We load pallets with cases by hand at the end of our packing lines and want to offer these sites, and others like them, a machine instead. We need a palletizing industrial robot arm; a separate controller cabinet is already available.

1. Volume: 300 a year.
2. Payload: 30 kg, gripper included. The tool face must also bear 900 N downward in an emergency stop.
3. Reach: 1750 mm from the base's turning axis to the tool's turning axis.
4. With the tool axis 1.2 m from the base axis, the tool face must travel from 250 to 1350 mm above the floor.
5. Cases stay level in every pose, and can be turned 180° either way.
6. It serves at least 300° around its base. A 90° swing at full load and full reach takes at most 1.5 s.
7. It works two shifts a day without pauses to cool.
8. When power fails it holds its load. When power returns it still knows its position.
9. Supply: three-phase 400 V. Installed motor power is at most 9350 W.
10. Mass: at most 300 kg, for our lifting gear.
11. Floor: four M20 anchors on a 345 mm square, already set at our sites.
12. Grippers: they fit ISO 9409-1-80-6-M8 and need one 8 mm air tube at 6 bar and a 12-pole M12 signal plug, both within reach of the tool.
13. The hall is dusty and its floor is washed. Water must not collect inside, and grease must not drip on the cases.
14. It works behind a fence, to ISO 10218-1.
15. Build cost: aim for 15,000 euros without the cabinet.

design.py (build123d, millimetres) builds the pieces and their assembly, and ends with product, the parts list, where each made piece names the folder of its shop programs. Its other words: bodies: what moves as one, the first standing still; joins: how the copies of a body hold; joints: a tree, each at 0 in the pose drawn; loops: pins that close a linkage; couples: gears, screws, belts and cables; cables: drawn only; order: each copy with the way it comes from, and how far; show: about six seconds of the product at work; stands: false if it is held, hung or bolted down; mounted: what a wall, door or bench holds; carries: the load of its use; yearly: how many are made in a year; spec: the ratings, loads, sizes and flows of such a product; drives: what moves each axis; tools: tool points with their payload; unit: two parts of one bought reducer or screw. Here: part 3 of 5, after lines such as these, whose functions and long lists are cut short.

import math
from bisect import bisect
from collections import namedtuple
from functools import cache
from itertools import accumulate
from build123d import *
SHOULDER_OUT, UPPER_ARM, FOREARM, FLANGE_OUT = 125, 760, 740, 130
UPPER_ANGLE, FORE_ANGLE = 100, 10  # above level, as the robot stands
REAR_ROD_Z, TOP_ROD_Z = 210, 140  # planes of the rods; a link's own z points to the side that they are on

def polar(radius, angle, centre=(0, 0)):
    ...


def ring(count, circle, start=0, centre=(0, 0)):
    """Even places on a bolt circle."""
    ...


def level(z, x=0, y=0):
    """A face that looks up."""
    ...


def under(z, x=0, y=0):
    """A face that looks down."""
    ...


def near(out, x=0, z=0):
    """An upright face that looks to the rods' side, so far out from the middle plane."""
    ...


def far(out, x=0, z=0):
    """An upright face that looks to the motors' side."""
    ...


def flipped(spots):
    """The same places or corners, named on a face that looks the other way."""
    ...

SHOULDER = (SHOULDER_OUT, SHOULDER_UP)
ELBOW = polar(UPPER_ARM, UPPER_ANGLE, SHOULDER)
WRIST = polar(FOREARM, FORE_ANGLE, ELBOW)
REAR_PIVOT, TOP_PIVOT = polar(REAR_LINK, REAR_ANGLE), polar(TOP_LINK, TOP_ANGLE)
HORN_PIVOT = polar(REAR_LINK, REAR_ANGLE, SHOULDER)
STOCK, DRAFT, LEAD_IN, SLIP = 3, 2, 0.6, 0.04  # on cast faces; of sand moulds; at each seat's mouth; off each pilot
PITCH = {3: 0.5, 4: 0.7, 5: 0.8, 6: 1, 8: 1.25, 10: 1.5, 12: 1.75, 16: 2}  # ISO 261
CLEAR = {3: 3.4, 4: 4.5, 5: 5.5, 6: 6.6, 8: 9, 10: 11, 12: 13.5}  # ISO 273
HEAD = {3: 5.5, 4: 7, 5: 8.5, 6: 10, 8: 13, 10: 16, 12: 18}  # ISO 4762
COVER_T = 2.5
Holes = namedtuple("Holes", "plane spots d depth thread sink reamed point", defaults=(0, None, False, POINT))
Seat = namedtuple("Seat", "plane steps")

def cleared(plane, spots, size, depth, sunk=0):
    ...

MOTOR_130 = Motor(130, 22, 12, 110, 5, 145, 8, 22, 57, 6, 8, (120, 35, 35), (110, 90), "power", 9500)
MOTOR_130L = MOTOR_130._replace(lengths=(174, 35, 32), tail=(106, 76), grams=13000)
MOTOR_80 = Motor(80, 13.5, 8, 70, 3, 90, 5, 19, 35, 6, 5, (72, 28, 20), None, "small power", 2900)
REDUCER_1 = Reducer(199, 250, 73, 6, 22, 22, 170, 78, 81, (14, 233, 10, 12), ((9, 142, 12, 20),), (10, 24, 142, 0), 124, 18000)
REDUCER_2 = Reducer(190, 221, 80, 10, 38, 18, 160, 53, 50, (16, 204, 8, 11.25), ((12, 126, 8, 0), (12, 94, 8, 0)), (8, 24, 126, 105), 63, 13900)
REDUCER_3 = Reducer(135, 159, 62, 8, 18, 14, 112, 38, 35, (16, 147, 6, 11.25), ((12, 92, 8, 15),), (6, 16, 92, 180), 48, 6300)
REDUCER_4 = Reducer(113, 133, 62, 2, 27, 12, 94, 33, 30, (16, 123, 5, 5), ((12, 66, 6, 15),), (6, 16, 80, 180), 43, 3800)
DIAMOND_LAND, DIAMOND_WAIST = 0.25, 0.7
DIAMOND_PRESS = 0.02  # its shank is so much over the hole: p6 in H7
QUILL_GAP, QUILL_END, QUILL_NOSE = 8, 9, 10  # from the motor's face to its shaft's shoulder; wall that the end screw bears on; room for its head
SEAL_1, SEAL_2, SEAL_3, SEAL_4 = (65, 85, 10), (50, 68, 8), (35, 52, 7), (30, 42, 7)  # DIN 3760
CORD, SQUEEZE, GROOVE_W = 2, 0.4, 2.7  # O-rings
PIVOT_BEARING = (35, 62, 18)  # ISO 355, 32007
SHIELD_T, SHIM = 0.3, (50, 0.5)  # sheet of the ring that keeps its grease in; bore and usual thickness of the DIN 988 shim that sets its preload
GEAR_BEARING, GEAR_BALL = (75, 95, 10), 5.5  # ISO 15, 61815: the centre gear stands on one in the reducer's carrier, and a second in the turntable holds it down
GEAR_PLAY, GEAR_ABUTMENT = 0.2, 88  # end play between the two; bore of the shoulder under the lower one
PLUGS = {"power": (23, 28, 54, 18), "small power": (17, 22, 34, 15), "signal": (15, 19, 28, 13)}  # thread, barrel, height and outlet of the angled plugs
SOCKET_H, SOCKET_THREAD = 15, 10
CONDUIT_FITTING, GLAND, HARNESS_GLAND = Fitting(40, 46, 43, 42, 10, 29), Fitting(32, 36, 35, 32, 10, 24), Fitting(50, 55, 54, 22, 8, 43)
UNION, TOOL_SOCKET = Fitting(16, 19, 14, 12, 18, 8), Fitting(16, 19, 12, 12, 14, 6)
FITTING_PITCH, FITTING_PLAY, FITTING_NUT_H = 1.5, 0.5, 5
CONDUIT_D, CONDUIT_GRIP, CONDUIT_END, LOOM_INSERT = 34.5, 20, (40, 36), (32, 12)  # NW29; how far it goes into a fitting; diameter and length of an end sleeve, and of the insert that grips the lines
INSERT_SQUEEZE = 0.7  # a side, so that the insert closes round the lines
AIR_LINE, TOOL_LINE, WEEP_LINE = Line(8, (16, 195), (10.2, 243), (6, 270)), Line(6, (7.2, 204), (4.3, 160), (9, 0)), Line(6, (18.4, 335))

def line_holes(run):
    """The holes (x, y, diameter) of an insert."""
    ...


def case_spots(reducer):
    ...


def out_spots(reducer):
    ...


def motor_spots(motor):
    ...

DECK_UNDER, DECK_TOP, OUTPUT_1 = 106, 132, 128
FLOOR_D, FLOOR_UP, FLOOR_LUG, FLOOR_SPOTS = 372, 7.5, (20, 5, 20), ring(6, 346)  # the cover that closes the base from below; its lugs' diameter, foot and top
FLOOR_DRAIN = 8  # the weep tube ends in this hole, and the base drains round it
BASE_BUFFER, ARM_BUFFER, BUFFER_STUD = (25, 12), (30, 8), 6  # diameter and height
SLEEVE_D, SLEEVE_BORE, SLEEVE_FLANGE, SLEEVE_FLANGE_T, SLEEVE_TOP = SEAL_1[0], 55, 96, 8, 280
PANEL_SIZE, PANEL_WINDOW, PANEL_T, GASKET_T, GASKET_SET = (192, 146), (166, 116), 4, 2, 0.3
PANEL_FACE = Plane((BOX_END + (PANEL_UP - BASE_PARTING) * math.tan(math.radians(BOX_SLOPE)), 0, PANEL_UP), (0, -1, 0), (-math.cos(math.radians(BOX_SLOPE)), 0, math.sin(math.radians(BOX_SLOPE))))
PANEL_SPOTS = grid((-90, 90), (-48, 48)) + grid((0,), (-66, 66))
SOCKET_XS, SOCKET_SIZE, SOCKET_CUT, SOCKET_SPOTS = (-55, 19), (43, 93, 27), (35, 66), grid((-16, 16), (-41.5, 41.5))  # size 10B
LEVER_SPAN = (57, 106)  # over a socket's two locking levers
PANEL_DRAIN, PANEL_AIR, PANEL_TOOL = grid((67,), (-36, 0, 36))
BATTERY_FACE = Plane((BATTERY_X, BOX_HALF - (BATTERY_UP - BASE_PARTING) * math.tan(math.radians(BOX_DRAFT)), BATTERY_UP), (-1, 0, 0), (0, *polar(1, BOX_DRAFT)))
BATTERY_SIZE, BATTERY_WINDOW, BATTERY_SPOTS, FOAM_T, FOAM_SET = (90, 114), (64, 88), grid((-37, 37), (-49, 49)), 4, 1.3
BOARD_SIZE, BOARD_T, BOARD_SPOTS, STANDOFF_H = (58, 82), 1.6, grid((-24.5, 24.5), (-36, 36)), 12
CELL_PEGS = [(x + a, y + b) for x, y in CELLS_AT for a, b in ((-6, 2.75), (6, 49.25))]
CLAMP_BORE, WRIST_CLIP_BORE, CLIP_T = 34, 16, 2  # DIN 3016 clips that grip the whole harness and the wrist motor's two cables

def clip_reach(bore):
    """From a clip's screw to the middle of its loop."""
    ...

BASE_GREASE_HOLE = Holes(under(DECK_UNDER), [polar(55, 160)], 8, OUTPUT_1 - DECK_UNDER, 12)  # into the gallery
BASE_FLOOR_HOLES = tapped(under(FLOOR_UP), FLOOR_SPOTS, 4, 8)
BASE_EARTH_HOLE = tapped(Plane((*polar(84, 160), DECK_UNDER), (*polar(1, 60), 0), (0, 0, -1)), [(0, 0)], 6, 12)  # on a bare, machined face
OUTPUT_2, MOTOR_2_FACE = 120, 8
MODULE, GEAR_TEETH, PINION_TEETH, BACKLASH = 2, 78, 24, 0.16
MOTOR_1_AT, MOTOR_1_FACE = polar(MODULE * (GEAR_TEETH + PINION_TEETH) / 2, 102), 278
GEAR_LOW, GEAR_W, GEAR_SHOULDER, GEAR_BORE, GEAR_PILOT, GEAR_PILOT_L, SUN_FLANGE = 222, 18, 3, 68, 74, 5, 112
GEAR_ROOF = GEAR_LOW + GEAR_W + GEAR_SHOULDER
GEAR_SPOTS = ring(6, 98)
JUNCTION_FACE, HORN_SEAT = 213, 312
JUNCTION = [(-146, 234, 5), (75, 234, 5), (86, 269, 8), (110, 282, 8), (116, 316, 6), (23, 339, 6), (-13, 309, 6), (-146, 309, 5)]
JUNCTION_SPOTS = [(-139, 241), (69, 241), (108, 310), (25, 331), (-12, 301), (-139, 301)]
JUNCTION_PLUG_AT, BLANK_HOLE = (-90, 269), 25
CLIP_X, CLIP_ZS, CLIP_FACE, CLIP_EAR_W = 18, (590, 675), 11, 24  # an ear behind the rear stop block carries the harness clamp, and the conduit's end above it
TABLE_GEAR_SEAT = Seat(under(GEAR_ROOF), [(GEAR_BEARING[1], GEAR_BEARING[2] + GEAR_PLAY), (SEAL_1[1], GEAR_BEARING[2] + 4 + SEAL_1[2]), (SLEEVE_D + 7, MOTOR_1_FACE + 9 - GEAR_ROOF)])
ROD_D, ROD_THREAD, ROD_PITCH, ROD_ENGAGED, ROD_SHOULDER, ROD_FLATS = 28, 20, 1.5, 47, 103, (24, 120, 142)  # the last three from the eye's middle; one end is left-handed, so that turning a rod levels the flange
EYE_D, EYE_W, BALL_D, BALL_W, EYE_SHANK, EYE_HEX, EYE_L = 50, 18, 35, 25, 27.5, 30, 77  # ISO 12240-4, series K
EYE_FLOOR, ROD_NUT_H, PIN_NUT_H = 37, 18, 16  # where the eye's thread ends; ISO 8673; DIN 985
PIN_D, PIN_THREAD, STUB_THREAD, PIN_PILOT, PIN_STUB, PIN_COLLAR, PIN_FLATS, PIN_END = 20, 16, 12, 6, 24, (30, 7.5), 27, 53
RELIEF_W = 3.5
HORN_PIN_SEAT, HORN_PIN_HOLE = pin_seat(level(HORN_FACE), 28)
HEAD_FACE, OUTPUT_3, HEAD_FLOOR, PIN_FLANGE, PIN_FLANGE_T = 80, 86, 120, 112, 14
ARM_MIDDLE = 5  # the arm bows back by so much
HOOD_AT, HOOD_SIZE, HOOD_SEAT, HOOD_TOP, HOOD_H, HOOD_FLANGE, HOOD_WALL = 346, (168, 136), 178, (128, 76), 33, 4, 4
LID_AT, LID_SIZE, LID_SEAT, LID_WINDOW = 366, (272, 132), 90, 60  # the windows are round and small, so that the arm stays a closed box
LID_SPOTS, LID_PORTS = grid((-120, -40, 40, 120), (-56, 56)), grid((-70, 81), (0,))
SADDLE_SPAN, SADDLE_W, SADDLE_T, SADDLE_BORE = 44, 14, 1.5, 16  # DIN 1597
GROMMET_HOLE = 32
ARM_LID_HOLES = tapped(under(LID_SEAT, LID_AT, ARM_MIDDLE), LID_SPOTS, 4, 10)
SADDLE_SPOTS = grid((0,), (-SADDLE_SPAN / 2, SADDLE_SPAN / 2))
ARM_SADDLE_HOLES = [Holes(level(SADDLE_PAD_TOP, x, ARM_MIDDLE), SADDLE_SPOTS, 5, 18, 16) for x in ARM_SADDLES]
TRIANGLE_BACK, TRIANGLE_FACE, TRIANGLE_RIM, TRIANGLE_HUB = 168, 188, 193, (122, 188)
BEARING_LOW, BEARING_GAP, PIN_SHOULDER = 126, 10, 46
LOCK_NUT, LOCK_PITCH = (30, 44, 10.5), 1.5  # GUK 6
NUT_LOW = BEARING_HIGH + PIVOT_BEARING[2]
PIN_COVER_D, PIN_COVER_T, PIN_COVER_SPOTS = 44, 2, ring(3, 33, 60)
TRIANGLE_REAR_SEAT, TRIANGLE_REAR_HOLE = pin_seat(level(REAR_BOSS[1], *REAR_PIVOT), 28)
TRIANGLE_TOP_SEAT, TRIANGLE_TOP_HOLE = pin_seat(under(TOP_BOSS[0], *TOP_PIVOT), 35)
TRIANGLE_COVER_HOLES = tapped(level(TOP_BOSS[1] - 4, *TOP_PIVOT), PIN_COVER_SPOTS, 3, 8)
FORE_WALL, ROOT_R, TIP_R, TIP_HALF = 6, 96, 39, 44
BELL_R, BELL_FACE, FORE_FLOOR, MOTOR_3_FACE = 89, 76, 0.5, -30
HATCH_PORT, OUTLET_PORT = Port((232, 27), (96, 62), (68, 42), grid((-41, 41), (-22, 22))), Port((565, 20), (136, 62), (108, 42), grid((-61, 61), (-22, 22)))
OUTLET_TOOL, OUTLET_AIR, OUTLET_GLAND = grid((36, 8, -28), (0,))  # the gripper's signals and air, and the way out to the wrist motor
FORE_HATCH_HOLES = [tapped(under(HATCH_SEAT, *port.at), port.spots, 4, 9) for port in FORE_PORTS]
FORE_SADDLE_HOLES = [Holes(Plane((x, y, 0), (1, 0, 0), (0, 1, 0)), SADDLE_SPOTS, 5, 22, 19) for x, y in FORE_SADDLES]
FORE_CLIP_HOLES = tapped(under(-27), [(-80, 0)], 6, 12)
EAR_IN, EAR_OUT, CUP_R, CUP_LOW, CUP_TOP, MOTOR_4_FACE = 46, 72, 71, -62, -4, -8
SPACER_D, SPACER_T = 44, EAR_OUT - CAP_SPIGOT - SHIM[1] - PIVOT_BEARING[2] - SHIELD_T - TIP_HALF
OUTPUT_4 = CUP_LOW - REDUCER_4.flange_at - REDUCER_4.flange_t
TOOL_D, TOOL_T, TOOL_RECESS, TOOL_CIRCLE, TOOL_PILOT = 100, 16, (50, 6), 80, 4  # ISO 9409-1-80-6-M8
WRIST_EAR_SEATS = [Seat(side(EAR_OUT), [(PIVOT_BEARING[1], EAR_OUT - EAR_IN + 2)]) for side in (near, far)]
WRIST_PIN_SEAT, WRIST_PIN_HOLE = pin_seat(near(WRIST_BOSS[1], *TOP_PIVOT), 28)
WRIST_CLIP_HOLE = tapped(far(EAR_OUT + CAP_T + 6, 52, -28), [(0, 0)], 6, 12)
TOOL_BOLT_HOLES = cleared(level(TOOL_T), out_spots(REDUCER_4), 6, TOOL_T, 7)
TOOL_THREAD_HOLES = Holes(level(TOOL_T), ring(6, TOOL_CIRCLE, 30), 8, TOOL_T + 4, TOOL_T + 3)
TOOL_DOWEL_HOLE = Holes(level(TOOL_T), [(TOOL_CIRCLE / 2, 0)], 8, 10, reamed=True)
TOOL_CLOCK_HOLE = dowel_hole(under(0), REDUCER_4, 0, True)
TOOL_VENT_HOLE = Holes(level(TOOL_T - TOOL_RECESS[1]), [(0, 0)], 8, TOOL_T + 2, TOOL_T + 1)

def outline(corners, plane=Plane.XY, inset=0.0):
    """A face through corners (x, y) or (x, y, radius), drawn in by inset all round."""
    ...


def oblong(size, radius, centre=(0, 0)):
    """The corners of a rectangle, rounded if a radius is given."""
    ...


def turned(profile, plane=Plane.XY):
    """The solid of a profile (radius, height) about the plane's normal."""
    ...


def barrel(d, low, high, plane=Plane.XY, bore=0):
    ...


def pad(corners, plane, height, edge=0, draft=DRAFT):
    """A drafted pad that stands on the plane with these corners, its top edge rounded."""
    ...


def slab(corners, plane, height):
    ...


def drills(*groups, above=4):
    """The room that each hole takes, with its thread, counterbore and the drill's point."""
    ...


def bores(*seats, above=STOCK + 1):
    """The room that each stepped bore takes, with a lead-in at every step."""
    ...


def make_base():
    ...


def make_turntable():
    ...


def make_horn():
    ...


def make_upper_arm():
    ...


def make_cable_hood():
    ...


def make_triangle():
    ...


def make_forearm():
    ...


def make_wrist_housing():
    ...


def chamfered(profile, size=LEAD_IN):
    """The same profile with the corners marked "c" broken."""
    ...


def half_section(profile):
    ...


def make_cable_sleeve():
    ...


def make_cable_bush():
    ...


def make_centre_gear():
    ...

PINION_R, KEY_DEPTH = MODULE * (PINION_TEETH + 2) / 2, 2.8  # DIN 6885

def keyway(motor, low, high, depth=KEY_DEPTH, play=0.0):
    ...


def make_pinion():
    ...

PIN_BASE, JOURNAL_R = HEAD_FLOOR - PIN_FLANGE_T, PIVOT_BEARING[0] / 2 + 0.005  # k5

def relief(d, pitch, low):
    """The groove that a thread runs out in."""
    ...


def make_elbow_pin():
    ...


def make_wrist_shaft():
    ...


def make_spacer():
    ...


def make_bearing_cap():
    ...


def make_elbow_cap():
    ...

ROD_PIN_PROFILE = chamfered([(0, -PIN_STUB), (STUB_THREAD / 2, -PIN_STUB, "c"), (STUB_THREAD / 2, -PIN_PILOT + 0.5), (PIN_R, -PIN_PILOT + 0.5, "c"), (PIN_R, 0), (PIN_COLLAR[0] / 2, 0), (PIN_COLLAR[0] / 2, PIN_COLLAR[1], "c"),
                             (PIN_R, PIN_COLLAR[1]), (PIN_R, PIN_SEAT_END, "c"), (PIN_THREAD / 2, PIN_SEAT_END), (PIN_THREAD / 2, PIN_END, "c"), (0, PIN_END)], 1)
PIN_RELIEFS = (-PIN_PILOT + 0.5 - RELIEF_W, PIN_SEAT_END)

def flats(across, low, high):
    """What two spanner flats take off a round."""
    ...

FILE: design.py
def make_rod_pin():
    with BuildPart() as pin:
        revolve(half_section(ROD_PIN_PROFILE), Axis.Z)
        add([relief(size, PITCH[size], low) for size, low in zip((STUB_THREAD, PIN_THREAD), PIN_RELIEFS)] + flats(PIN_FLATS, 0, PIN_COLLAR[1]), mode=Mode.SUBTRACT)
    return pin.part


def rod_profile(length):
    """From the middle of one eye toward the other, so far apart."""
    end = [(0, ROD_ENGAGED), (ROD_THREAD / 2, ROD_ENGAGED, "c"), (ROD_THREAD / 2, ROD_SHOULDER), (ROD_D / 2, ROD_SHOULDER, "c")]
    return chamfered(end + [(c[0], length - c[1], *c[2:]) for c in end[::-1]], 1.2)


def rod(length):
    across, low, high = ROD_FLATS
    with BuildPart() as bar:
        revolve(half_section(rod_profile(length)), Axis.Z)
        add([relief(ROD_THREAD, ROD_PITCH, z) for z in (ROD_SHOULDER - RELIEF_W, length - ROD_SHOULDER)], mode=Mode.SUBTRACT)
        add(flats(across, low, high) + flats(across, length - high, length - low), mode=Mode.SUBTRACT)
    return bar.part


def make_rear_rod():
    return rod(UPPER_ARM)


def make_top_rod():
    return rod(FOREARM)


TOOL_PILOT_R = (REDUCER_4.bore - SLIP) / 2
TOOL_PROFILE = chamfered([(0, -TOOL_PILOT), (TOOL_PILOT_R, -TOOL_PILOT, "c"), (TOOL_PILOT_R, 0), (TOOL_D / 2, 0), (TOOL_D / 2, TOOL_T, "c"), (TOOL_RECESS[0] / 2, TOOL_T, "c"),
                          (TOOL_RECESS[0] / 2, TOOL_T - TOOL_RECESS[1]), (0, TOOL_T - TOOL_RECESS[1])], 0.8)


def make_tool_flange():
    with BuildPart() as flange:
        revolve(half_section(TOOL_PROFILE), Axis.Z)
        add(drills(TOOL_BOLT_HOLES, TOOL_THREAD_HOLES, TOOL_DOWEL_HOLE, TOOL_CLOCK_HOLE, TOOL_VENT_HOLE), mode=Mode.SUBTRACT)
    return flange.part


# ================================================================ flat pieces: an outline, round holes (x, y, diameter) and windows
Flat = namedtuple("Flat", "corners thickness holes windows", defaults=((),))


def sized(spots, d, centre=(0, 0)):
    return [(x + centre[0], y + centre[1], d) for x, y in spots]


def passing(fitting, *spots):
    return sized(spots, fitting.thread + FITTING_PLAY)


SOCKET_SCREW_SPOTS = [(x + at, y) for at in SOCKET_XS for x, y in SOCKET_SPOTS]
PANEL_THREADS = Holes(level(PANEL_T), SOCKET_SCREW_SPOTS, 4, PANEL_T + 4, PANEL_T + 2)
STANDOFF_HOLES = Holes(level(PANEL_T), BOARD_SPOTS, 4.2, PANEL_T + 1)
PANEL = Flat(oblong(PANEL_SIZE, 8), PANEL_T, sized(PANEL_SPOTS, CLEAR[5]) + passing(UNION, PANEL_DRAIN, PANEL_AIR) + passing(TOOL_SOCKET, PANEL_TOOL), [oblong(SOCKET_CUT, 2, (x, 0)) for x in SOCKET_XS])
GASKET = Flat(oblong(PANEL_SIZE, 8), GASKET_T, sized(PANEL_SPOTS, CLEAR[5]), [oblong(PANEL_WINDOW, 10)])
JUNCTION_COVER = Flat(JUNCTION, COVER_T, sized(JUNCTION_SPOTS, CLEAR[4]) + sized([JUNCTION_PLUG_AT], BLANK_HOLE))
ARM_LID = Flat(oblong(LID_SIZE, 9), COVER_T, sized(LID_SPOTS, CLEAR[4]) + passing(CONDUIT_FITTING, *LID_PORTS))
HATCH = Flat(oblong(HATCH_PORT.size, 8), COVER_T, sized(HATCH_PORT.spots, CLEAR[4]) + sized([(0, 0)], GROMMET_HOLE))
OUTLET_PLATE = Flat(oblong(OUTLET_PORT.size, 8), COVER_T, sized(OUTLET_PORT.spots, CLEAR[4]) + passing(TOOL_SOCKET, OUTLET_TOOL) + passing(UNION, OUTLET_AIR) + passing(GLAND, OUTLET_GLAND))
BATTERY_COVER = Flat(oblong(BATTERY_SIZE, 8), PANEL_T, sized(BATTERY_SPOTS, CLEAR[4]))
BATTERY_GASKET = Flat(oblong(BATTERY_SIZE, 8), FOAM_T, sized(BATTERY_SPOTS, CLEAR[4]), [oblong(BATTERY_WINDOW, 6)])
BOARD = Flat(oblong(BOARD_SIZE, 3), BOARD_T, sized(BOARD_SPOTS, 3.2) + sized(CELL_PEGS, 3.3))
PIN_COVER_HOLES, FLOOR_HOLES = sized(PIN_COVER_SPOTS, CLEAR[3]), sized(FLOOR_SPOTS, CLEAR[4]) + sized(flipped([polar(*WEEP_LINE.harness)]), FLOOR_DRAIN)


def cut_out(flat):
    with BuildPart() as piece:
        with BuildSketch():
            add(outline(flat.corners))
            for x, y, d in flat.holes:
                with Locations((x, y)):
                    Circle(d / 2, mode=Mode.SUBTRACT)
            for window in flat.windows:
                add(outline(window), mode=Mode.SUBTRACT)
        extrude(amount=flat.thickness)
    return piece.part


def make_connector_plate():
    with BuildPart() as plate:
        add(cut_out(PANEL))
        add(drills(PANEL_THREADS), mode=Mode.SUBTRACT)
    return plate.part


def make_gasket():
    return cut_out(GASKET)


def make_junction_cover():
    return cut_out(JUNCTION_COVER)


def make_arm_lid():
    return cut_out(ARM_LID)


def make_hatch():
    return cut_out(HATCH)


def make_outlet_plate():
    return cut_out(OUTLET_PLATE)


def make_battery_cover():
    with BuildPart() as cover:
        add(cut_out(BATTERY_COVER))
        add(drills(STANDOFF_HOLES), mode=Mode.SUBTRACT)
    return cover.part


def make_battery_gasket():
    return cut_out(BATTERY_GASKET)


def make_battery_board():
    return cut_out(BOARD)


def round_cover(d, thickness, holes):
    with BuildPart() as cover:
        with BuildSketch():
            Circle(d / 2)
            for x, y, hole in holes:
                with Locations((x, y)):
                    Circle(hole / 2, mode=Mode.SUBTRACT)
        extrude(amount=thickness)
    return cover.part


def make_pin_cover():
    return round_cover(PIN_COVER_D, PIN_COVER_T, PIN_COVER_HOLES)


def make_floor_cover():
    return round_cover(FLOOR_D, COVER_T, FLOOR_HOLES)


# ================================================================ bought: servo motors, from the flange's face, shaft up
def motor_rooms(motor):
    """Front bearing (bore, outside, width), rear bearing, and the radii of the winding's and the brake's rooms."""
    rear = round(motor.frame * 0.15)
    return (motor.shaft + 3, 2 * motor.shaft + 8, round(motor.frame * 0.11)), (rear, 2 * rear + 4, 8), motor.frame * 0.42, (motor.tail[0] if motor.tail else motor.frame * 0.9) / 2 - 4


def motor_sockets(motor):
    """The plane that each socket stands on, and its kind."""
    a, b, c = motor.lengths
    return [(Plane((0, y, z), (1, 0, 0), (0, 1, 0)), kind) for y, z, kind in ((motor.frame / 2, 16 - a, motor.plug), (motor.tail[1] / 2 if motor.tail else motor.frame / 2, -a - b - c / 2, "signal"))]


@cache
def make_motor_frame(motor):
    (a, b, c), half = motor.lengths, motor.frame / 2
    front, rear, winding, brake = motor_rooms(motor)
    arm = half - motor.notch
    quarter = [(half, arm, 2), (arm, arm, motor.notch / 3), (arm, half, 2)]
    cross = [(*((x, y), (-y, x), (-x, -y), (y, -x))[k], r) for k in range(4) for x, y, r in quarter]
    with BuildPart() as frame:
        add([slab(oblong((motor.frame,) * 2, motor.frame / 16), under(0), motor.flange), turned(chamfered([(0, 0), ((motor.spigot - SLIP) / 2, 0), ((motor.spigot - SLIP) / 2, motor.spigot_h, "c"), (0, motor.spigot_h)]))])
        add(pad(cross, under(-motor.flange), a - motor.flange, 1.5, 0))
        if motor.tail:
            add(turned([(0, -a), (motor.tail[0] / 2, -a), (motor.tail[0] / 2, -a - b, 3), (motor.tail[1] / 2, -a - b), (motor.tail[1] / 2, -a - b - c, 4), (0, -a - b - c)]))
        else:
            add([pad(cross, under(-a), b + 4, 1.5, 0), pad(cross, under(-a - b - 4), c - 4, 1.5, 0)])
        for plane, kind in motor_sockets(motor):
            add([slab(oblong((PLUGS[kind][1],) * 2, 2), plane.offset(-3), 3 + SOCKET_H - SOCKET_THREAD), barrel(PLUGS[kind][0], 0, SOCKET_H, plane)])
        add(turned([(0, 9), (front[0] / 2 + 0.05, 9), (front[0] / 2 + 0.05, -2), (front[1] / 2, -2), (front[1] / 2, -2 - front[2]), (winding, -2 - front[2]), (winding, 4 - a), (rear[1] / 2, 4 - a), (rear[1] / 2, -4 - a), (brake, -4 - a),
                    (brake, 3 - a - b), (rear[0] / 2 + 1, 3 - a - b), (rear[0] / 2 + 1, -a - b), (31, -a - b), (31, 3 - a - b - c), (0, 3 - a - b - c)]), mode=Mode.SUBTRACT)
        add(drills(cleared(under(-motor.flange), motor_spots(motor), motor.screw, motor.flange), above=0.5), mode=Mode.SUBTRACT)
    return frame.part


def motor_stack(motor):
    """Where the iron of stator and rotor begins and ends."""
    return -motor_rooms(motor)[0][2] - 4 - motor.frame * 0.1, 6 - motor.lengths[0] + motor.frame * 0.1


@cache
def make_motor_stator(motor):
    (top, low), outer, bore, head = motor_stack(motor), motor_rooms(motor)[2], motor.frame * 0.25 + 0.5, motor.frame * 0.1
    with BuildPart() as stator:
        revolve(half_section([(bore, low), (bore + 2, low), (bore + 2, low - head, 3), (outer - 4, low - head, 3), (outer - 4, low), (outer, low), (outer, top), (outer - 4, top), (outer - 4, top + head, 3), (bore + 2, top + head, 3), (bore + 2, top), (bore, top)]), Axis.Z)
    return stator.part


@cache
def make_motor_rotor(motor):
    (a, b, c), (top, low), (front, rear, _, brake) = motor.lengths, motor_stack(motor), motor_rooms(motor)
    r, core, disc = (motor.shaft - SLIP / 2) / 2, motor.frame * 0.25, -a - 7
    with BuildPart() as rotor:
        revolve(half_section(chamfered([(0, motor.shaft_l), (r, motor.shaft_l, "c"), (r, QUILL_GAP), (front[0] / 2 - 0.02, QUILL_GAP), (front[0] / 2 - 0.02, top), (core, top), (core, low), (rear[0] / 2 - 0.02, low), (rear[0] / 2 - 0.02, disc),
                                        (brake - 4, disc), (brake - 4, disc - 3), (rear[0] / 2 - 0.02, disc - 3), (rear[0] / 2 - 0.02, 8 - a - b - c), (0, 8 - a - b - c)])), Axis.Z)
        add(keyway(motor, QUILL_GAP + 3, motor.shaft_l - 2, KEY_DEPTH - 0.3, SLIP / 2))
        add(barrel(motor.end_screw, motor.shaft_l - 2.5 * motor.end_screw, motor.shaft_l), mode=Mode.SUBTRACT)
    return rotor.part


@cache
def ring_part(bore, outside, low, high):
    with BuildPart() as part:
        revolve(half_section([(bore / 2, low), (outside / 2, low), (outside / 2, high), (bore / 2, high)]), Axis.Z)
    return part.part


def make_motor_brake(motor):
    (a, b, _), (_, rear, _, brake) = motor.lengths, motor_rooms(motor)
    return ring_part(rear[0] + 4, 2 * brake, 3 - a - b, -a - 10.3)


def make_motor_encoder(motor):
    a, b, c = motor.lengths
    return ring_part(motor_rooms(motor)[1][0] + 0.1, 48, 6 - a - b - c, -a - b)


def make_motor_front_bearing(motor):
    bore, outside, width = motor_rooms(motor)[0]
    return ring_part(bore, outside, -2 - width, -2)


def make_motor_rear_bearing(motor):
    bore, outside, width = motor_rooms(motor)[1]
    return ring_part(bore, outside, 4 - motor.lengths[0] - width, 4 - motor.lengths[0])


def plug_mouth(kind):
    _, d, height, outlet = PLUGS[kind]
    return Vector(d / 2 + 16, 0, height - outlet / 2 - 2)


@cache
def make_plug(kind):
    thread, d, height, outlet = PLUGS[kind]
    with BuildPart() as plug:
        revolve(half_section([(0, SOCKET_THREAD + 1), (thread / 2, SOCKET_THREAD + 1), (thread / 2, 0), (d / 2, 0), (d / 2, height, 4), (0, height)]), Axis.Z)
        add(barrel(outlet, -plug_mouth(kind).X, 0, Plane(plug_mouth(kind), z_dir=(1, 0, 0))))
    return plug.part


# ================================================================ bought: cycloidal reducers, output face on z = 0 inside
ECCENTRIC, LOBES = 1.3, 39
LAYERS = {"front bearing": (0.23, 0.36), "disc": (0.37, 0.50), "rear bearing": (0.65, 0.78), "rear": (0.65, 0.83), "wheel": (0.85, 0.98)}  # of the length


def layer(reducer, name):
    return tuple(round(-f * reducer.length, 1) for f in LAYERS[name][::-1])


def reducer_radii(reducer):
    """The case's bore, the carrier's journal and the circle of the cranks."""
    bore = reducer.body / 2 - round(reducer.body / 26 + 1)
    journal = bore - round(reducer.body / 17)
    return bore, journal, (journal + reducer.bore / 2) / 2


def crank_d(reducer):
    return round(0.3 * (reducer_radii(reducer)[1] - reducer.bore / 2))


def case_ring(reducer):
    """Middle diameter and height of the O-ring on the case's spigot."""
    return reducer.body - CORD + SQUEEZE, -reducer.flange_at - reducer.flange_t - 9


@cache
def make_reducer_case(reducer):
    r, bore, lip, groove = (reducer.body - SLIP) / 2, reducer_radii(reducer)[0], reducer.carrier / 2 + 0.05, case_ring(reducer)[1]
    top, low, discs = -reducer.flange_at, -reducer.flange_at - reducer.flange_t, (layer(reducer, "front bearing")[0], layer(reducer, "rear bearing")[1])
    with BuildPart() as case:
        revolve(half_section(chamfered([(lip, -reducer.nose), (r, -reducer.nose, "c"), (r, top), (reducer.flange / 2, top, "c"), (reducer.flange / 2, low), (r, low), (r, groove + 1.35), (r - CORD + SQUEEZE, groove + 1.35), (r - CORD + SQUEEZE, groove - 1.35), (r, groove - 1.35),
                                        (r, -reducer.length, "c"), (bore, -reducer.length), (bore, discs[1]), (bore - 4, discs[1]), (bore - 4, discs[0]), (bore, discs[0]), (bore, -reducer.nose - 5), (lip, -reducer.nose - 5)])), Axis.Z)
        add(drills(cleared(level(top), case_spots(reducer), reducer.case_bolts[2], reducer.flange_t), above=0), mode=Mode.SUBTRACT)
    return case.part


def out_thread(reducer):
    return round(0.36 * reducer.length) - 2


@cache
def make_reducer_carrier(reducer):
    _, journal, circle = reducer_radii(reducer)
    (low, step), rear, nose, seal = layer(reducer, "front bearing"), layer(reducer, "rear"), (reducer.carrier - SLIP) / 2, reducer.face_ring / 2
    with BuildPart() as carrier:
        revolve(half_section(chamfered([(reducer.bore / 2, 0, "c"), (seal - 1.35, 0), (seal - 1.35, SQUEEZE - CORD), (seal + 1.35, SQUEEZE - CORD), (seal + 1.35, 0), (nose, 0, "c"), (nose, step + 0.05), (journal - 0.03, step + 0.05), (journal - 0.03, low), (reducer.bore / 2, low)])), Axis.Z)
        add([barrel(1.7 * crank_d(reducer), rear[1], low, level(0, *spot)) for spot in ring(3, 2 * circle, 60)])
        add(barrel(2 * journal - 0.06, *rear, bore=reducer.bore))
        add([barrel(crank_d(reducer), *rear, level(0, *spot)) for spot in ring(3, 2 * circle)], mode=Mode.SUBTRACT)
        add([barrel(reducer.out_bolts[0][2], -out_thread(reducer), 0, level(0, *spot)) for spot in out_spots(reducer)], mode=Mode.SUBTRACT)
        add(barrel(reducer.dowel[0], 0, reducer.dowel[1] / 2, Plane(dowel_place(reducer))), mode=Mode.SUBTRACT)
    return carrier.part


def dowel_place(reducer):
    _, length, circle, angle = reducer.dowel
    return Rot(0, 0, angle) * Pos(circle / 2, 0, -length / 2)


@cache
def make_reducer_disc(reducer):
    (bore, _, circle), (low, high) = reducer_radii(reducer), layer(reducer, "disc")
    with BuildPart() as disc:
        with BuildSketch(level(low)):
            add(Face(Wire([Edge.make_spline([Vector(*polar(bore - 5.6 - ECCENTRIC * (1 - math.cos(k * math.pi / 2)), 90 * k / LOBES)) for k in range(4 * LOBES)], periodic=True)])))
            Circle(reducer.bore / 2 + 1, mode=Mode.SUBTRACT)
            for start, d in ((0, 1.5 * crank_d(reducer)), (60, 1.7 * crank_d(reducer) + 2 * ECCENTRIC + 0.2)):
                with Locations(ring(3, 2 * circle, start)):
                    Circle(d / 2, mode=Mode.SUBTRACT)
        extrude(amount=high - low)
    return disc.part


def disc_places(reducer):
    low, high = layer(reducer, "disc")
    return [Pos(ECCENTRIC, 0, 0), Pos(-ECCENTRIC, 0, low - high - 0.5)]


@cache
def make_reducer_crank(reducer):
    (low, high), d, wheel = layer(reducer, "disc"), crank_d(reducer), layer(reducer, "wheel")
    with BuildPart() as crank:
        add(barrel(d, wheel[0], high))
        add([barrel(1.5 * d, low, high).moved(place) for place in disc_places(reducer)])
        add(barrel(2 * reducer_radii(reducer)[2] - reducer.quill - 0.4, *wheel))
    return crank.part


def crank_places(reducer):
    return [Pos(*spot) for spot in ring(3, 2 * reducer_radii(reducer)[2])]


def make_reducer_bearing(reducer):
    bore, journal, _ = reducer_radii(reducer)
    return ring_part(2 * journal, 2 * bore, *layer(reducer, "front bearing"))


def bearing_places(reducer):
    return [Pos(), Pos(0, 0, layer(reducer, "rear bearing")[1] - layer(reducer, "front bearing")[1])]


@cache
def make_reducer_input(reducer, motor):
    """The keyed input gear, from the motor's face."""
    end = motor.shaft_l + 0.5
    tip = end + QUILL_END + QUILL_NOSE
    with BuildPart() as quill:
        revolve(half_section(chamfered([(motor.shaft / 2, QUILL_GAP, "c"), (reducer.quill / 2, QUILL_GAP, "c"), (reducer.quill / 2, tip, "c"), (0, tip), (0, end), (motor.shaft / 2, end)])), Axis.Z)
        add(drills(cleared(level(tip), [(0, 0)], motor.end_screw, tip - end, QUILL_NOSE)), mode=Mode.SUBTRACT)
        add(keyway(motor, QUILL_GAP, end), mode=Mode.SUBTRACT)
    return quill.part


CARRIER_BACK = layer(REDUCER_1, "rear")[0]
INPUT_BEARING_LOW = OUTPUT_1 - CARRIER_BACK - GEAR_BEARING[2]


def make_base_carrier():
    """Its rear plate has a seat and a shoulder for the bearing that the input stands on."""
    with BuildPart() as carrier:
        add(make_reducer_carrier(REDUCER_1))
        add(bores(Seat(under(CARRIER_BACK), [GEAR_BEARING[1:], (GEAR_ABUTMENT, GEAR_BEARING[2] + 1)]), above=1), mode=Mode.SUBTRACT)
    return carrier.part


def make_reducer_sun():
    """The hollow input of the base reducer, from the centre gear's face. The end of its teeth rests on its bearing's inner ring."""
    r, journal, low, shoulder = REDUCER_1.quill / 2, GEAR_BEARING[0] / 2, OUTPUT_1 - layer(REDUCER_1, "rear")[1] - GEAR_LOW, OUTPUT_1 - CARRIER_BACK - GEAR_LOW
    with BuildPart() as sun:
        revolve(half_section(chamfered([(GEAR_BORE / 2, low), (journal, low, "c"), (journal, shoulder), (r, shoulder), (r, -16), (SUN_FLANGE / 2, -16), (SUN_FLANGE / 2, 0),
                                        ((GEAR_PILOT - SLIP) / 2, 0), ((GEAR_PILOT - SLIP) / 2, 4, "c"), (GEAR_BORE / 2, 4)])), Axis.Z)
        add([barrel(6, -13, 0, level(0, *spot)) for spot in GEAR_SPOTS], mode=Mode.SUBTRACT)
    return sun.part


# ================================================================ bought: small parts
def hexagon(across, low, high):
    return slab(ring(6, across / math.cos(math.radians(30))), level(low), high - low)


@cache
def make_screw(size, length):
    """ISO 4762."""
    with BuildPart() as screw:
        revolve(half_section([(0, -length), (size / 2 - 0.4, -length), (size / 2, -length + 0.4), (size / 2, 0), (HEAD[size] / 2, 0), (HEAD[size] / 2, 0.9 * size), (HEAD[size] / 2 - 0.1 * size, size), (0, size)]), Axis.Z)
        add(hexagon(0.8 * size, 0.45 * size, size), mode=Mode.SUBTRACT)
    return screw.part


@cache
def make_button_screw(size, length):
    """ISO 7380."""
    with BuildPart() as screw:
        revolve(half_section([(0, -length), (size / 2 - 0.4, -length), (size / 2, -length + 0.4), (size / 2, 0), (0.95 * size, 0), (0.95 * size, 0.09 * size), (0.8 * size, 0.3 * size), (0.4 * size, 0.55 * size), (0, 0.55 * size)]), Axis.Z)
        add(hexagon(0.6 * size, 0.2 * size, size), mode=Mode.SUBTRACT)
    return screw.part


def make_set_screw(size, length):
    with BuildPart() as screw:
        revolve(half_section(chamfered([(0, -length), (size / 2, -length, "c"), (size / 2, 0), (0, 0)])), Axis.Z)
        add(hexagon(size / 2, -size / 2, 0), mode=Mode.SUBTRACT)
    return screw.part


def make_nut(size, across, height):
    with BuildPart() as nut:
        add(hexagon(across, 0, height))
        revolve(half_section([(size / 2, 0), (across / 2, 0), (0.6 * across, 0.07 * across), (0.6 * across, height - 0.07 * across), (across / 2, height), (size / 2, height)]), Axis.Z, mode=Mode.INTERSECT)
    return nut.part


def make_pin_nut():
    with BuildPart() as nut:
        add([make_nut(PIN_THREAD, 24, PIN_NUT_H - 5), turned([(PIN_THREAD / 2, 5), (11.5, 5), (11.5, PIN_NUT_H, 2), (PIN_THREAD / 2, PIN_NUT_H)])])
    return nut.part


def make_lock_nut():
    """Slotted for a socket that goes in from the front; its nylon ring locks it."""
    bore, outside, height = LOCK_NUT
    with BuildPart() as nut:
        revolve(half_section([(bore / 2, 0), (outside / 2, 0), (outside / 2, height - 3), (outside / 2 - 3, height - 3), (outside / 2 - 3, height, 1.5), (bore / 2, height)]), Axis.Z)
        with PolarLocations(outside / 2, 4):
            Box(5, 5, 2 * height, mode=Mode.SUBTRACT)
    return nut.part


def make_dowel(d, length):
    with BuildPart() as dowel:
        revolve(half_section(chamfered([(0, 0), (d / 2, 0, "c"), (d / 2, length, "c"), (0, length)], 0.8)), Axis.Z)
    return dowel.part


def make_diamond_pin(d, length):
    """Its round half is pressed in, with its lands on y, square to the line from the pilot or dowel that it works with."""
    land, waist, r, shank = DIAMOND_LAND * d / 2, DIAMOND_WAIST * d / 2, (d - SLIP) / 2, (d + DIAMOND_PRESS) / 2
    with BuildPart() as pin:
        revolve(half_section(chamfered([(0, 0), (shank, 0, "c"), (shank, length / 2), (r, length / 2), (r, length, "c"), (0, length)], 0.8)), Axis.Z)
        with BuildSketch(level(length / 2)):
            add(outline([(waist, 0), (land, math.sqrt(r * r - land * land)), (land, d), (d, d), (d, -d), (land, -d), (land, -math.sqrt(r * r - land * land))]))
            mirror(about=Plane.YZ)
        extrude(amount=length / 2, dir=(0, 0, 1), mode=Mode.SUBTRACT)
    return pin.part


def make_taper_ring(outer):
    """Cup or cone of the pivot bearing; the cone's wide end is on z = 0."""
    bore, outside, width = PIVOT_BEARING
    race = [(26.4 + 0.05 * outer, 0), (23.4 + 0.05 * outer, width)]
    with BuildPart() as part:
        revolve(half_section(chamfered(race + [((outside if outer else bore) / 2, z, "c") for z in (width, 0)], 1)), Axis.Z)
    return part.part


def make_bearing_shield():
    """Clamped under the cone; its lip runs on the cup's face."""
    bore, t, lip = PIVOT_BEARING[0] / 2 + 0.05, SHIELD_T, PIVOT_BEARING[1] / 2 - 2
    with BuildPart() as shield:
        revolve(half_section([(bore, -t), (23.2, -t), (24, -1), (lip, -1), (lip, -0.05), (lip - t, -0.05), (lip - t, t - 1), (24.1, t - 1), (23.3, 0), (bore, 0)]), Axis.Z)
    return shield.part


def make_gear_bearing_ring(outer):
    bore, outside, width = GEAR_BEARING
    track, play = (bore + outside) / 4, 0.05 * (not outer)
    race = [(track - play, z) for z in (0, width)]
    with BuildPart() as part:
        revolve(half_section(chamfered(race + [((outside if outer else bore) / 2, z, "c") for z in (width, 0)])), Axis.Z)
        with Locations((0, 0, width / 2)):
            Torus(track, GEAR_BALL / 2 - play, mode=Mode.SUBTRACT if outer else Mode.ADD)
    return part.part


def make_lip_seal(seal):
    bore, outside, width = seal
    with BuildPart() as part:
        revolve(half_section([(bore / 2 + 0.6, 0), (outside / 2, 0), (outside / 2, width), (outside / 2 - 1.8, width), (outside / 2 - 1.8, 2), (bore / 2 + 2.4, 2), (bore / 2 + 2.4, width - 1), (bore / 2, width - 1), (bore / 2, width - 2.5)]), Axis.Z)
    return part.part


def make_o_ring(middle):
    with BuildPart() as part:
        Torus(middle / 2, CORD / 2)
    return part.part


def make_rod_end():
    """The eye's axis is z, and its shank runs along x."""
    shank = Plane((0, 0, 0), (0, 1, 0), (1, 0, 0))
    with BuildPart() as eye:
        revolve(half_section([(0, -EYE_W / 2), (EYE_D / 2, -EYE_W / 2, 3), (EYE_D / 2, EYE_W / 2, 3), (0, EYE_W / 2)]), Axis.Z)
        add([turned([(0, 18), (EYE_W / 2 - 1, 18), (EYE_SHANK / 2, 31), (EYE_SHANK / 2, EYE_L - 9), (0, EYE_L - 9)], shank), shank * hexagon(EYE_HEX, EYE_L - 10, EYE_L)])
        Sphere(BALL_D / 2 + 0.03, mode=Mode.SUBTRACT)
        add(barrel(ROD_THREAD, EYE_FLOOR, EYE_L, shank), mode=Mode.SUBTRACT)
    return eye.part


def make_rod_ball():
    with BuildPart() as ball:
        Sphere(BALL_D / 2)
        add(turned(chamfered([(PIN_D / 2, -BALL_W / 2, "c"), (BALL_D, -BALL_W / 2), (BALL_D, BALL_W / 2), (PIN_D / 2, BALL_W / 2, "c")])), mode=Mode.INTERSECT)
    return ball.part


def make_buffer(size):
    d, height = size
    with BuildPart() as buffer:
        revolve(half_section([(0, -8), (BUFFER_STUD / 2, -8), (BUFFER_STUD / 2, 0), (d / 2, 0), (d / 2, height, 2), (0, height)]), Axis.Z)
    return buffer.part


def make_nipple():
    with BuildPart() as nipple:
        revolve(half_section([(0, -8), (4, -8), (4, 0), (2.4, 4), (2.4, 5.5), (3.3, 7.5, 2), (2, 10), (0, 10)]), Axis.Z)
        add(hexagon(9, 0, 3.5))
    return nipple.part


def make_saddle():
    """A two-eared pipe clip; the hose runs along x."""
    r, t, half = SADDLE_BORE / 2, SADDLE_T, SADDLE_SPAN / 2 + 8
    with BuildPart() as saddle:
        extrude(outline([(-half, 0), (-r, 0, 2.5), (-r, 2 * r - 3, r - 0.1), (r, 2 * r - 3, r - 0.1), (r, 0, 2.5), (half, 0), (half, t), (r + t, t, 1), (r + t, 2 * r - 3 + t, r + t - 0.1), (-r - t, 2 * r - 3 + t, r + t - 0.1), (-r - t, t, 1), (-half, t)], Plane.YZ), SADDLE_W / 2, both=True)
        add([barrel(CLEAR[5], 0, t, level(0, *spot)) for spot in SADDLE_SPOTS], mode=Mode.SUBTRACT)
    return saddle.part


def make_loom_clip(bore):
    """The loom runs along y, beside the screw."""
    reach = clip_reach(bore)
    loop = Plane((-reach, 0, bore / 2 + CLIP_T), (1, 0, 0), (0, 1, 0))
    with BuildPart() as clip:
        add([barrel(bore + 2 * CLIP_T - 0.2, -7.5, 7.5, loop), slab(oblong((reach + 7, 15), 0, ((7 - reach) / 2, 0)), Plane.XY, CLIP_T)])
        add([barrel(bore, -8, 8, loop), barrel(CLEAR[6], 0, CLIP_T)], mode=Mode.SUBTRACT)
    return clip.part


LUG_MOUTH = (21, 0, 3)


def make_earth_lug():
    with BuildPart() as lug:
        add([barrel(12, 0, 1), slab(oblong((14, 4), 0, (7, 0)), Plane.XY, 1), barrel(5.6, -10, 0, Plane(LUG_MOUTH, z_dir=(1, 0, 0)))])
        add(barrel(6.5, 0, 1), mode=Mode.SUBTRACT)
    return lug.part


def pierced(run, low, high):
    """The room that each line takes in an insert."""
    return [barrel(d, low, high, level(0, x, y)) for x, y, d in line_holes(run)]

def make_grommet():
    hole = GROMMET_HOLE / 2
    with BuildPart() as grommet:
        revolve(half_section([(0, -2), (hole, -2), (hole + 1, 0), (hole, 0), (hole, COVER_T), (hole + 3, COVER_T), (hole + 3, COVER_T + 2.5, 1.5), (0, COVER_T + 2.5)]), Axis.Z)
        add([tool.mirror(Plane.YZ) for tool in pierced("fore", -2, COVER_T + 2.5)], mode=Mode.SUBTRACT)
    return grommet.part


def make_blank_plug():
    r = BLANK_HOLE / 2
    with BuildPart() as plug:
        revolve(half_section([(0, -6), (r - 1, -6), (r, -4), (r, 0), (r + 4, 0), (r + 3, 1.5), (r - 1.5, 1.5), (r - 2, -3), (0, -3)]), Axis.Z)
    return plug.part


SOCKET_BACK = 20


def make_socket(columns, rows, pin):
    """A bulkhead housing of size 10B with its two levers shut, and an insert with so many pins of this diameter."""
    width, length, height = SOCKET_SIZE
    with BuildPart() as levers:
        add(slab(oblong(LEVER_SPAN, 5), level(height - 13), 10))
        add([slab(oblong((width + 6, LEVER_SPAN[1] - 10), 2), Plane.XY, height), slab(oblong((LEVER_SPAN[0], 30), 0), Plane.XY, height)], mode=Mode.SUBTRACT)
        add([barrel(8, 1 - LEVER_SPAN[0] / 2, LEVER_SPAN[0] / 2 - 1, Plane.YZ.shift_origin((0, y, height - 8))) for y in (-21, 21)])
    with BuildPart() as socket:
        add([slab(oblong((width, length), 4), Plane.XY, 4), slab(oblong((width, SOCKET_CUT[1] + 6), 4), Plane.XY, height), slab(oblong((SOCKET_CUT[0] - 1, SOCKET_CUT[1] - 2), 2), under(0), SOCKET_BACK), levers.part])
        add(slab(oblong((width - 6, SOCKET_CUT[1]), 2), level(height - 12), 12), mode=Mode.SUBTRACT)
        with Locations((0, 0, height - 12)), GridLocations(28 / columns, 56 / rows, columns, rows):
            Cylinder(pin / 2, 9, align=(Align.CENTER, Align.CENTER, Align.MIN))
        add([barrel(CLEAR[4], 0, 4, level(0, *spot)) for spot in SOCKET_SPOTS], mode=Mode.SUBTRACT)
    return socket.part


@cache
def make_fitting(fitting, shut=False):
    """It stands on the plate's outer face. shut: it has no way through."""
    with BuildPart() as part:
        add([hexagon(fitting.across, 0, 5), turned([(0, 0), (fitting.barrel / 2, 0), (fitting.barrel / 2, fitting.height, 1.5), (0, fitting.height)]), barrel(fitting.thread, -fitting.inside, 0)])
        add(barrel(fitting.bore, -fitting.inside, 0 if shut else fitting.height), mode=Mode.SUBTRACT)
    return part.part


def make_gland(fitting, run, inward=False):
    with BuildPart() as gland:
        add(make_fitting(fitting, shut=True))
        add([tool.mirror(Plane.YZ) if inward else tool for tool in pierced(run, 0, fitting.height)], mode=Mode.SUBTRACT)
    return gland.part


def conduit_mouth(top):
    """The room for a conduit's end, and for the insert behind it."""
    return [barrel(CONDUIT_D, top - CONDUIT_GRIP, top), barrel(LOOM_INSERT[0], top - CONDUIT_GRIP - LOOM_INSERT[1], top)]


def make_conduit_fitting():
    with BuildPart() as fitting:
        add(make_fitting(CONDUIT_FITTING))
        add(conduit_mouth(CONDUIT_FITTING.height), mode=Mode.SUBTRACT)
    return fitting.part


def make_conduit_end():
    d, length = CONDUIT_END
    with BuildPart() as sleeve:
        revolve(half_section(chamfered([(CONDUIT_FITTING.bore / 2, -length / 2, "c"), (d / 2, -length / 2, "c"), (d / 2, length / 2, "c"), (CONDUIT_FITTING.bore / 2, length / 2)], 1)), Axis.Z)
        add(conduit_mouth(length / 2), mode=Mode.SUBTRACT)
    return sleeve.part


def make_loom_insert():
    d, length = LOOM_INSERT
    with BuildPart() as insert:
        Cylinder(d / 2 + INSERT_SQUEEZE, length)
        add(pierced("loom", -length / 2, length / 2), mode=Mode.SUBTRACT)
    return insert.part


def make_fitting_nut(fitting):
    return make_nut(fitting.thread, fitting.across, FITTING_NUT_H)


ELBOW_MOUTH = (20, 0, 15)


def make_drain_elbow():
    outlet = Plane(ELBOW_MOUTH, z_dir=(1, 0, 0))
    with BuildPart() as fitting:
        add([barrel(8, -8, 0), hexagon(11, 0, 5), barrel(10, 0, ELBOW_MOUTH[2] + 7), barrel(13, -ELBOW_MOUTH[0] - 5, 0, outlet)])
        add([barrel(5, -8, ELBOW_MOUTH[2] + 2), barrel(UNION.bore, -ELBOW_MOUTH[0] - 3, 0, outlet)], mode=Mode.SUBTRACT)
    return fitting.part


# ================================================================ where each piece stands
SIDE, OVER = Rot(90, 0, 0), Rot(180, 0, 0)


def pivot(point):
    return Pos(point[0], 0, point[1]) * SIDE


upper = pivot(SHOULDER) * Rot(0, 0, UPPER_ANGLE)
elbow = pivot(ELBOW)
fore = elbow * Rot(0, 0, FORE_ANGLE)
horn = pivot(HORN_PIVOT)
wrist = Pos(WRIST[0], 0, WRIST[1])
tip = pivot(WRIST)
panel = PANEL_FACE.location * Pos(0, 0, GASKET_T - GASKET_SET)
battery = BATTERY_FACE.location * Pos(0, 0, FOAM_T - FOAM_SET)
board = battery * Pos(0, 0, PANEL_T - STANDOFF_H) * Rot(0, 180, 0)
hood = upper * Pos(HOOD_AT, ARM_MIDDLE, HOOD_SEAT)
lid = upper * ARM_LID_HOLES.plane.location
hatch, outlet = [fore * holes.plane.location for holes in FORE_HATCH_HOLES]
reducer_1 = under(OUTPUT_1).location
reducer_2 = pivot(SHOULDER) * Pos(0, 0, OUTPUT_2)
reducer_3 = fore * Pos(0, 0, OUTPUT_3)
reducer_4 = wrist * under(OUTPUT_4, FLANGE_OUT).location
carrier_3 = upper * Pos(UPPER_ARM, 0, OUTPUT_3)
motor_1 = Pos(*MOTOR_1_AT, MOTOR_1_FACE) * Rot(0, 180, 0)
motor_2 = pivot(SHOULDER) * Pos(0, 0, -MOTOR_2_FACE) * Rot(0, 0, 90)
motor_3 = fore * Pos(0, 0, MOTOR_3_FACE)
motor_4 = wrist * Pos(FLANGE_OUT, 0, MOTOR_4_FACE) * Rot(0, 180, 0)
MESH = math.degrees(math.atan2(MOTOR_1_AT[1], MOTOR_1_AT[0]))  # a tooth of the gear looks into a gap of the pinion
gear = Pos(0, 0, GEAR_LOW) * Rot(0, 0, MESH)
rotor_1 = motor_1 * Rot(0, 0, 180 / PINION_TEETH - MESH)
caps = [elbow * Pos(0, 0, TRIANGLE_HUB[1]), *(wrist * seat.plane.location for seat in WRIST_EAR_SEATS)]
bearings = [elbow * Pos(0, 0, BEARING_LOW), elbow * Pos(0, 0, NUT_LOW) * OVER, *(tip * turn * Pos(0, 0, TIP_HALF + SPACER_T + SHIELD_T) for turn in (Pos(), OVER))]
pins = [horn * HORN_PIN_SEAT.plane.location, elbow * TRIANGLE_REAR_SEAT.plane.location, elbow * TRIANGLE_TOP_SEAT.plane.location, wrist * WRIST_PIN_SEAT.plane.location]
rear_rod = horn * Pos(0, 0, REAR_ROD_Z) * Rot(0, 0, UPPER_ANGLE)
top_rod = elbow * Pos(*TOP_PIVOT, TOP_ROD_Z) * Rot(0, 0, FORE_ANGLE)
eyes = [place for start, length in ((rear_rod, UPPER_ARM), (top_rod, FOREARM)) for place in (start, start * Pos(length, 0, 0) * Rot(0, 0, 180))]
ALONG = Rot(0, 90, 0)
saddles = [*(upper * holes.plane.location for holes in ARM_SADDLE_HOLES), hood * Pos(0, 0, HOOD_H), *(fore * holes.plane.location for holes in FORE_SADDLE_HOLES)]
clamp, *clips = [*(far(CLIP_FACE, CLIP_X, z).location for z in CLIP_ZS), fore * FORE_CLIP_HOLES.plane.location * Pos(*FORE_CLIP_HOLES.spots[0])]
harness_gland, earth = Pos(0, 0, DECK_UNDER - SLEEVE_FLANGE_T) * Rot(0, 180, 0), BASE_EARTH_HOLE.plane.location
wrist_clip = wrist * WRIST_CLIP_HOLE.plane.location * Rot(0, 0, 60)
drain_elbow = BASE_GREASE_HOLE.plane.location * Pos(*BASE_GREASE_HOLE.spots[0]) * Rot(0, 0, 160)
sockets = [panel * Pos(x, 0, PANEL_T) for x in SOCKET_XS]
# Each fitting stands on the outside of its plate, and its nut on the inside.
panel_ports, lid_ports, outlet_ports = [[(plate * Pos(*spot, t), plate * Pos(*spot) * OVER) for spot in spots] for plate, t, spots in
                                        ((panel, PANEL_T, (PANEL_DRAIN, PANEL_AIR, PANEL_TOOL)), (lid, COVER_T, LID_PORTS), (outlet, COVER_T, (OUTLET_AIR, OUTLET_TOOL, OUTLET_GLAND)))]


def seated(place, holes, lift=0):
    """A place over each hole, so far above its face."""
    return [place * holes.plane.location * Pos(x, y, lift) for x, y in holes.spots]


def spread(place, spots, z):
    return [place * Pos(x, y, z) for x, y in spots]


def plugged(place, motor, turns):
    return [place * plane.location * Pos(0, 0, SOCKET_H - SOCKET_THREAD) * Rot(0, 0, turn) for (plane, _), turn in zip(motor_sockets(motor), turns)]


def passage(place, point, heading, side):
    """A place that a bundle passes along z; its y looks to the side."""
    return place * Plane(point, Vector(*side).cross(Vector(*heading)), heading).location


def in_clip(clip, bore, along=0, side=(0, 0, 1)):
    return passage(clip, (-clip_reach(bore), -along, bore / 2 + CLIP_T), (0, -1, 0), side)


plugs = [plugged(motor_1, MOTOR_130, (90, 90)), plugged(motor_2, MOTOR_130L, (0, 0)), plugged(motor_3, MOTOR_130, (-90, 180)), plugged(motor_4, MOTOR_80, (-45, -60))]
ends = [in_clip(clips[0], CONDUIT_END[0], side=(1, 0, 0)), in_clip(clips[1], CONDUIT_END[0])]  # the loom enters its conduits by the first, and leaves them by the second
INSERT_IN = CONDUIT_GRIP + LOOM_INSERT[1] / 2
inserts = [ends[0] * Pos(0, 0, CONDUIT_END[1] / 2 - INSERT_IN), *(passage(port[0], (0, 0, CONDUIT_FITTING.height - INSERT_IN), (0, 0, out), (0, 1, 0)) for port, out in zip(lid_ports, (-1, 1))), ends[1] * Pos(0, 0, INSERT_IN - CONDUIT_END[1] / 2)]
screw_seats = [place * Pos(0, 0, motor.shaft_l + 0.5 + QUILL_END) for place, motor in ((motor_2, MOTOR_130L), (motor_3, MOTOR_130), (motor_4, MOTOR_80))]
HERE = Pos()

if __name__ == "__main__":
    assembly = Compound(children=[
        make_base(),  # Base-1
        make_turntable(),  # Turntable-1
        horn * make_horn(),  # Horn-1
        upper * make_upper_arm(),  # Upper arm-1
        hood * make_cable_hood(),  # Cable hood-1
        elbow * make_triangle(),  # Triangle-1
        fore * make_forearm(),  # Forearm-1
        wrist * make_wrist_housing(),  # Wrist housing-1
        Pos(0, 0, DECK_UNDER) * make_cable_sleeve(),  # Cable sleeve-1
        Pos(0, 0, SLEEVE_TOP) * make_cable_bush(),  # Cable bush-1
        gear * make_centre_gear(),  # Centre gear-1
        rotor_1 * Pos(0, 0, QUILL_GAP) * make_pinion(),  # Pinion-1
        upper * Pos(UPPER_ARM, 0, PIN_BASE) * make_elbow_pin(),  # Elbow pin-1
        tip * make_wrist_shaft(),  # Wrist shaft-1
        *[tip * turn * Pos(0, 0, TIP_HALF) * make_spacer() for turn in (HERE, OVER)],  # Spacer
        caps[0] * make_elbow_cap(),  # Elbow cap-1
        *[place * make_bearing_cap() for place in caps[1:]],  # Bearing cap
        *[place * make_rod_pin() for place in pins],  # Rod pin
        rear_rod * ALONG * make_rear_rod(),  # Rear rod-1
        top_rod * ALONG * make_top_rod(),  # Top rod-1
        reducer_4 * make_tool_flange(),  # Tool flange-1
        panel * make_connector_plate(),  # Connector plate-1
        PANEL_FACE.location * Pos(0, 0, -GASKET_SET / 2) * make_gasket(),  # Gasket-1
        board * make_battery_board(),  # Battery board-1
        battery * make_battery_cover(),  # Battery cover-1
        BATTERY_FACE.location * Pos(0, 0, -FOAM_SET / 2) * make_battery_gasket(),  # Battery gasket-1
        BASE_FLOOR_HOLES.plane.location * make_floor_cover(),  # Floor cover-1
        near(JUNCTION_FACE).location * make_junction_cover(),  # Junction cover-1
        lid * make_arm_lid(),  # Arm lid-1
        hatch * make_hatch(),  # Hatch-1
        outlet * make_outlet_plate(),  # Outlet plate-1
        elbow * TRIANGLE_COVER_HOLES.plane.location * make_pin_cover(),  # Pin cover-1
        # motors
        *[place * make_motor_frame(MOTOR_130) for place in (motor_1, motor_3)],  # Servo 130 frame
        *[place * make_motor_stator(MOTOR_130) for place in (motor_1, motor_3)],  # Servo 130 stator
        *[place * make_motor_rotor(MOTOR_130) for place in (rotor_1, motor_3)],  # Servo 130 rotor
        *[place * make_motor_brake(MOTOR_130) for place in (motor_1, motor_3)],  # Servo 130 brake
        *[place * make_motor_encoder(MOTOR_130) for place in (motor_1, motor_3)],  # Servo 130 encoder
        *[place * make_motor_front_bearing(MOTOR_130) for place in (motor_1, motor_3)],  # Servo 130 front bearing
        *[place * make_motor_rear_bearing(MOTOR_130) for place in (motor_1, motor_3)],  # Servo 130 rear bearing
        motor_2 * make_motor_frame(MOTOR_130L),  # Servo 130L frame-1
        motor_2 * make_motor_stator(MOTOR_130L),  # Servo 130L stator-1
        motor_2 * make_motor_rotor(MOTOR_130L),  # Servo 130L rotor-1
        motor_2 * make_motor_brake(MOTOR_130L),  # Servo 130L brake-1
        motor_2 * make_motor_encoder(MOTOR_130L),  # Servo 130L encoder-1
        motor_2 * make_motor_front_bearing(MOTOR_130L),  # Servo 130L front bearing-1
        motor_2 * make_motor_rear_bearing(MOTOR_130L),  # Servo 130L rear bearing-1
        motor_4 * make_motor_frame(MOTOR_80),  # Servo 80 frame-1
        motor_4 * make_motor_stator(MOTOR_80),  # Servo 80 stator-1
        motor_4 * make_motor_rotor(MOTOR_80),  # Servo 80 rotor-1
        motor_4 * make_motor_brake(MOTOR_80),  # Servo 80 brake-1
        motor_4 * make_motor_encoder(MOTOR_80),  # Servo 80 encoder-1
        motor_4 * make_motor_front_bearing(MOTOR_80),  # Servo 80 front bearing-1
        motor_4 * make_motor_rear_bearing(MOTOR_80),  # Servo 80 rear bearing-1
        *[pair[0] * make_plug("power") for pair in plugs[:3]],  # Power plug
        plugs[3][0] * make_plug("small power"),  # Wrist plug-1
        *[pair[1] * make_plug("signal") for pair in plugs],  # Small plug
        # reducers
        reducer_1 * make_reducer_case(REDUCER_1),  # Base reducer case-1
        reducer_1 * make_base_carrier(),  # Base reducer carrier-1
        gear * make_reducer_sun(),  # Base reducer input-1
        Pos(0, 0, INPUT_BEARING_LOW) * make_gear_bearing_ring(False),  # Input bearing inner ring-1
        Pos(0, 0, INPUT_BEARING_LOW) * make_gear_bearing_ring(True),  # Input bearing outer ring-1
        *[reducer_1 * place * make_reducer_disc(REDUCER_1) for place in disc_places(REDUCER_1)],  # Base reducer disc
        *[reducer_1 * place * make_reducer_crank(REDUCER_1) for place in crank_places(REDUCER_1)],  # Base reducer crank
        *[reducer_1 * place * make_reducer_bearing(REDUCER_1) for place in bearing_places(REDUCER_1)],  # Base reducer bearing
        reducer_2 * make_reducer_case(REDUCER_2),  # Shoulder reducer case-1
        reducer_2 * make_reducer_carrier(REDUCER_2),  # Shoulder reducer carrier-1
        motor_2 * make_reducer_input(REDUCER_2, MOTOR_130L),  # Shoulder reducer input-1
        *[reducer_2 * place * make_reducer_disc(REDUCER_2) for place in disc_places(REDUCER_2)],  # Shoulder reducer disc
        *[reducer_2 * place * make_reducer_crank(REDUCER_2) for place in crank_places(REDUCER_2)],  # Shoulder reducer crank
        *[reducer_2 * place * make_reducer_bearing(REDUCER_2) for place in bearing_places(REDUCER_2)],  # Shoulder reducer bearing
        reducer_3 * make_reducer_case(REDUCER_3),  # Elbow reducer case-1
        carrier_3 * make_reducer_carrier(REDUCER_3),  # Elbow reducer carrier-1
        motor_3 * make_reducer_input(REDUCER_3, MOTOR_130),  # Elbow reducer input-1
        *[carrier_3 * place * make_reducer_disc(REDUCER_3) for place in disc_places(REDUCER_3)],  # Elbow reducer disc
        *[carrier_3 * place * make_reducer_crank(REDUCER_3) for place in crank_places(REDUCER_3)],  # Elbow reducer crank
        *[reducer_3 * place * make_reducer_bearing(REDUCER_3) for place in bearing_places(REDUCER_3)],  # Elbow reducer bearing
        reducer_4 * make_reducer_case(REDUCER_4),  # Wrist reducer case-1
        reducer_4 * make_reducer_carrier(REDUCER_4),  # Wrist reducer carrier-1
        motor_4 * make_reducer_input(REDUCER_4, MOTOR_80),  # Wrist reducer input-1
        *[reducer_4 * place * make_reducer_disc(REDUCER_4) for place in disc_places(REDUCER_4)],  # Wrist reducer disc
        *[reducer_4 * place * make_reducer_crank(REDUCER_4) for place in crank_places(REDUCER_4)],  # Wrist reducer crank
        *[reducer_4 * place * make_reducer_bearing(REDUCER_4) for place in bearing_places(REDUCER_4)],  # Wrist reducer bearing
        # bearings and seals
        *[place * make_taper_ring(False) for place in bearings],  # Pivot bearing cone
        *[place * make_taper_ring(True) for place in bearings],  # Pivot bearing cup
        *[place * make_bearing_shield() for place in (bearings[0], *bearings[2:])],  # Bearing shield
        *[place * Pos(0, 0, PIVOT_BEARING[2]) * ring_part(SHIM[0], PIVOT_BEARING[1] - 0.2, 0, SHIM[1]) for place in bearings[2:]],  # Shim
        Pos(0, 0, GEAR_ROOF) * make_gear_bearing_ring(False),  # Gear bearing inner ring-1
        Pos(0, 0, GEAR_ROOF) * make_gear_bearing_ring(True),  # Gear bearing outer ring-1
        *[place * make_rod_end() for place in eyes[::2]],  # Rod end
        *[place * make_rod_ball() for place in eyes[::2]],  # Rod end ball
        *[place * make_rod_end() for place in eyes[1::2]],  # Left rod end
        *[place * make_rod_ball() for place in eyes[1::2]],  # Left rod end ball
        under(GEAR_ROOF + TABLE_GEAR_SEAT.steps[1][1]).location * make_lip_seal(SEAL_1),  # Sleeve seal-1
        motor_2 * Pos(0, 0, QUILL_GAP + 1) * make_lip_seal(SEAL_2),  # Shoulder seal-1
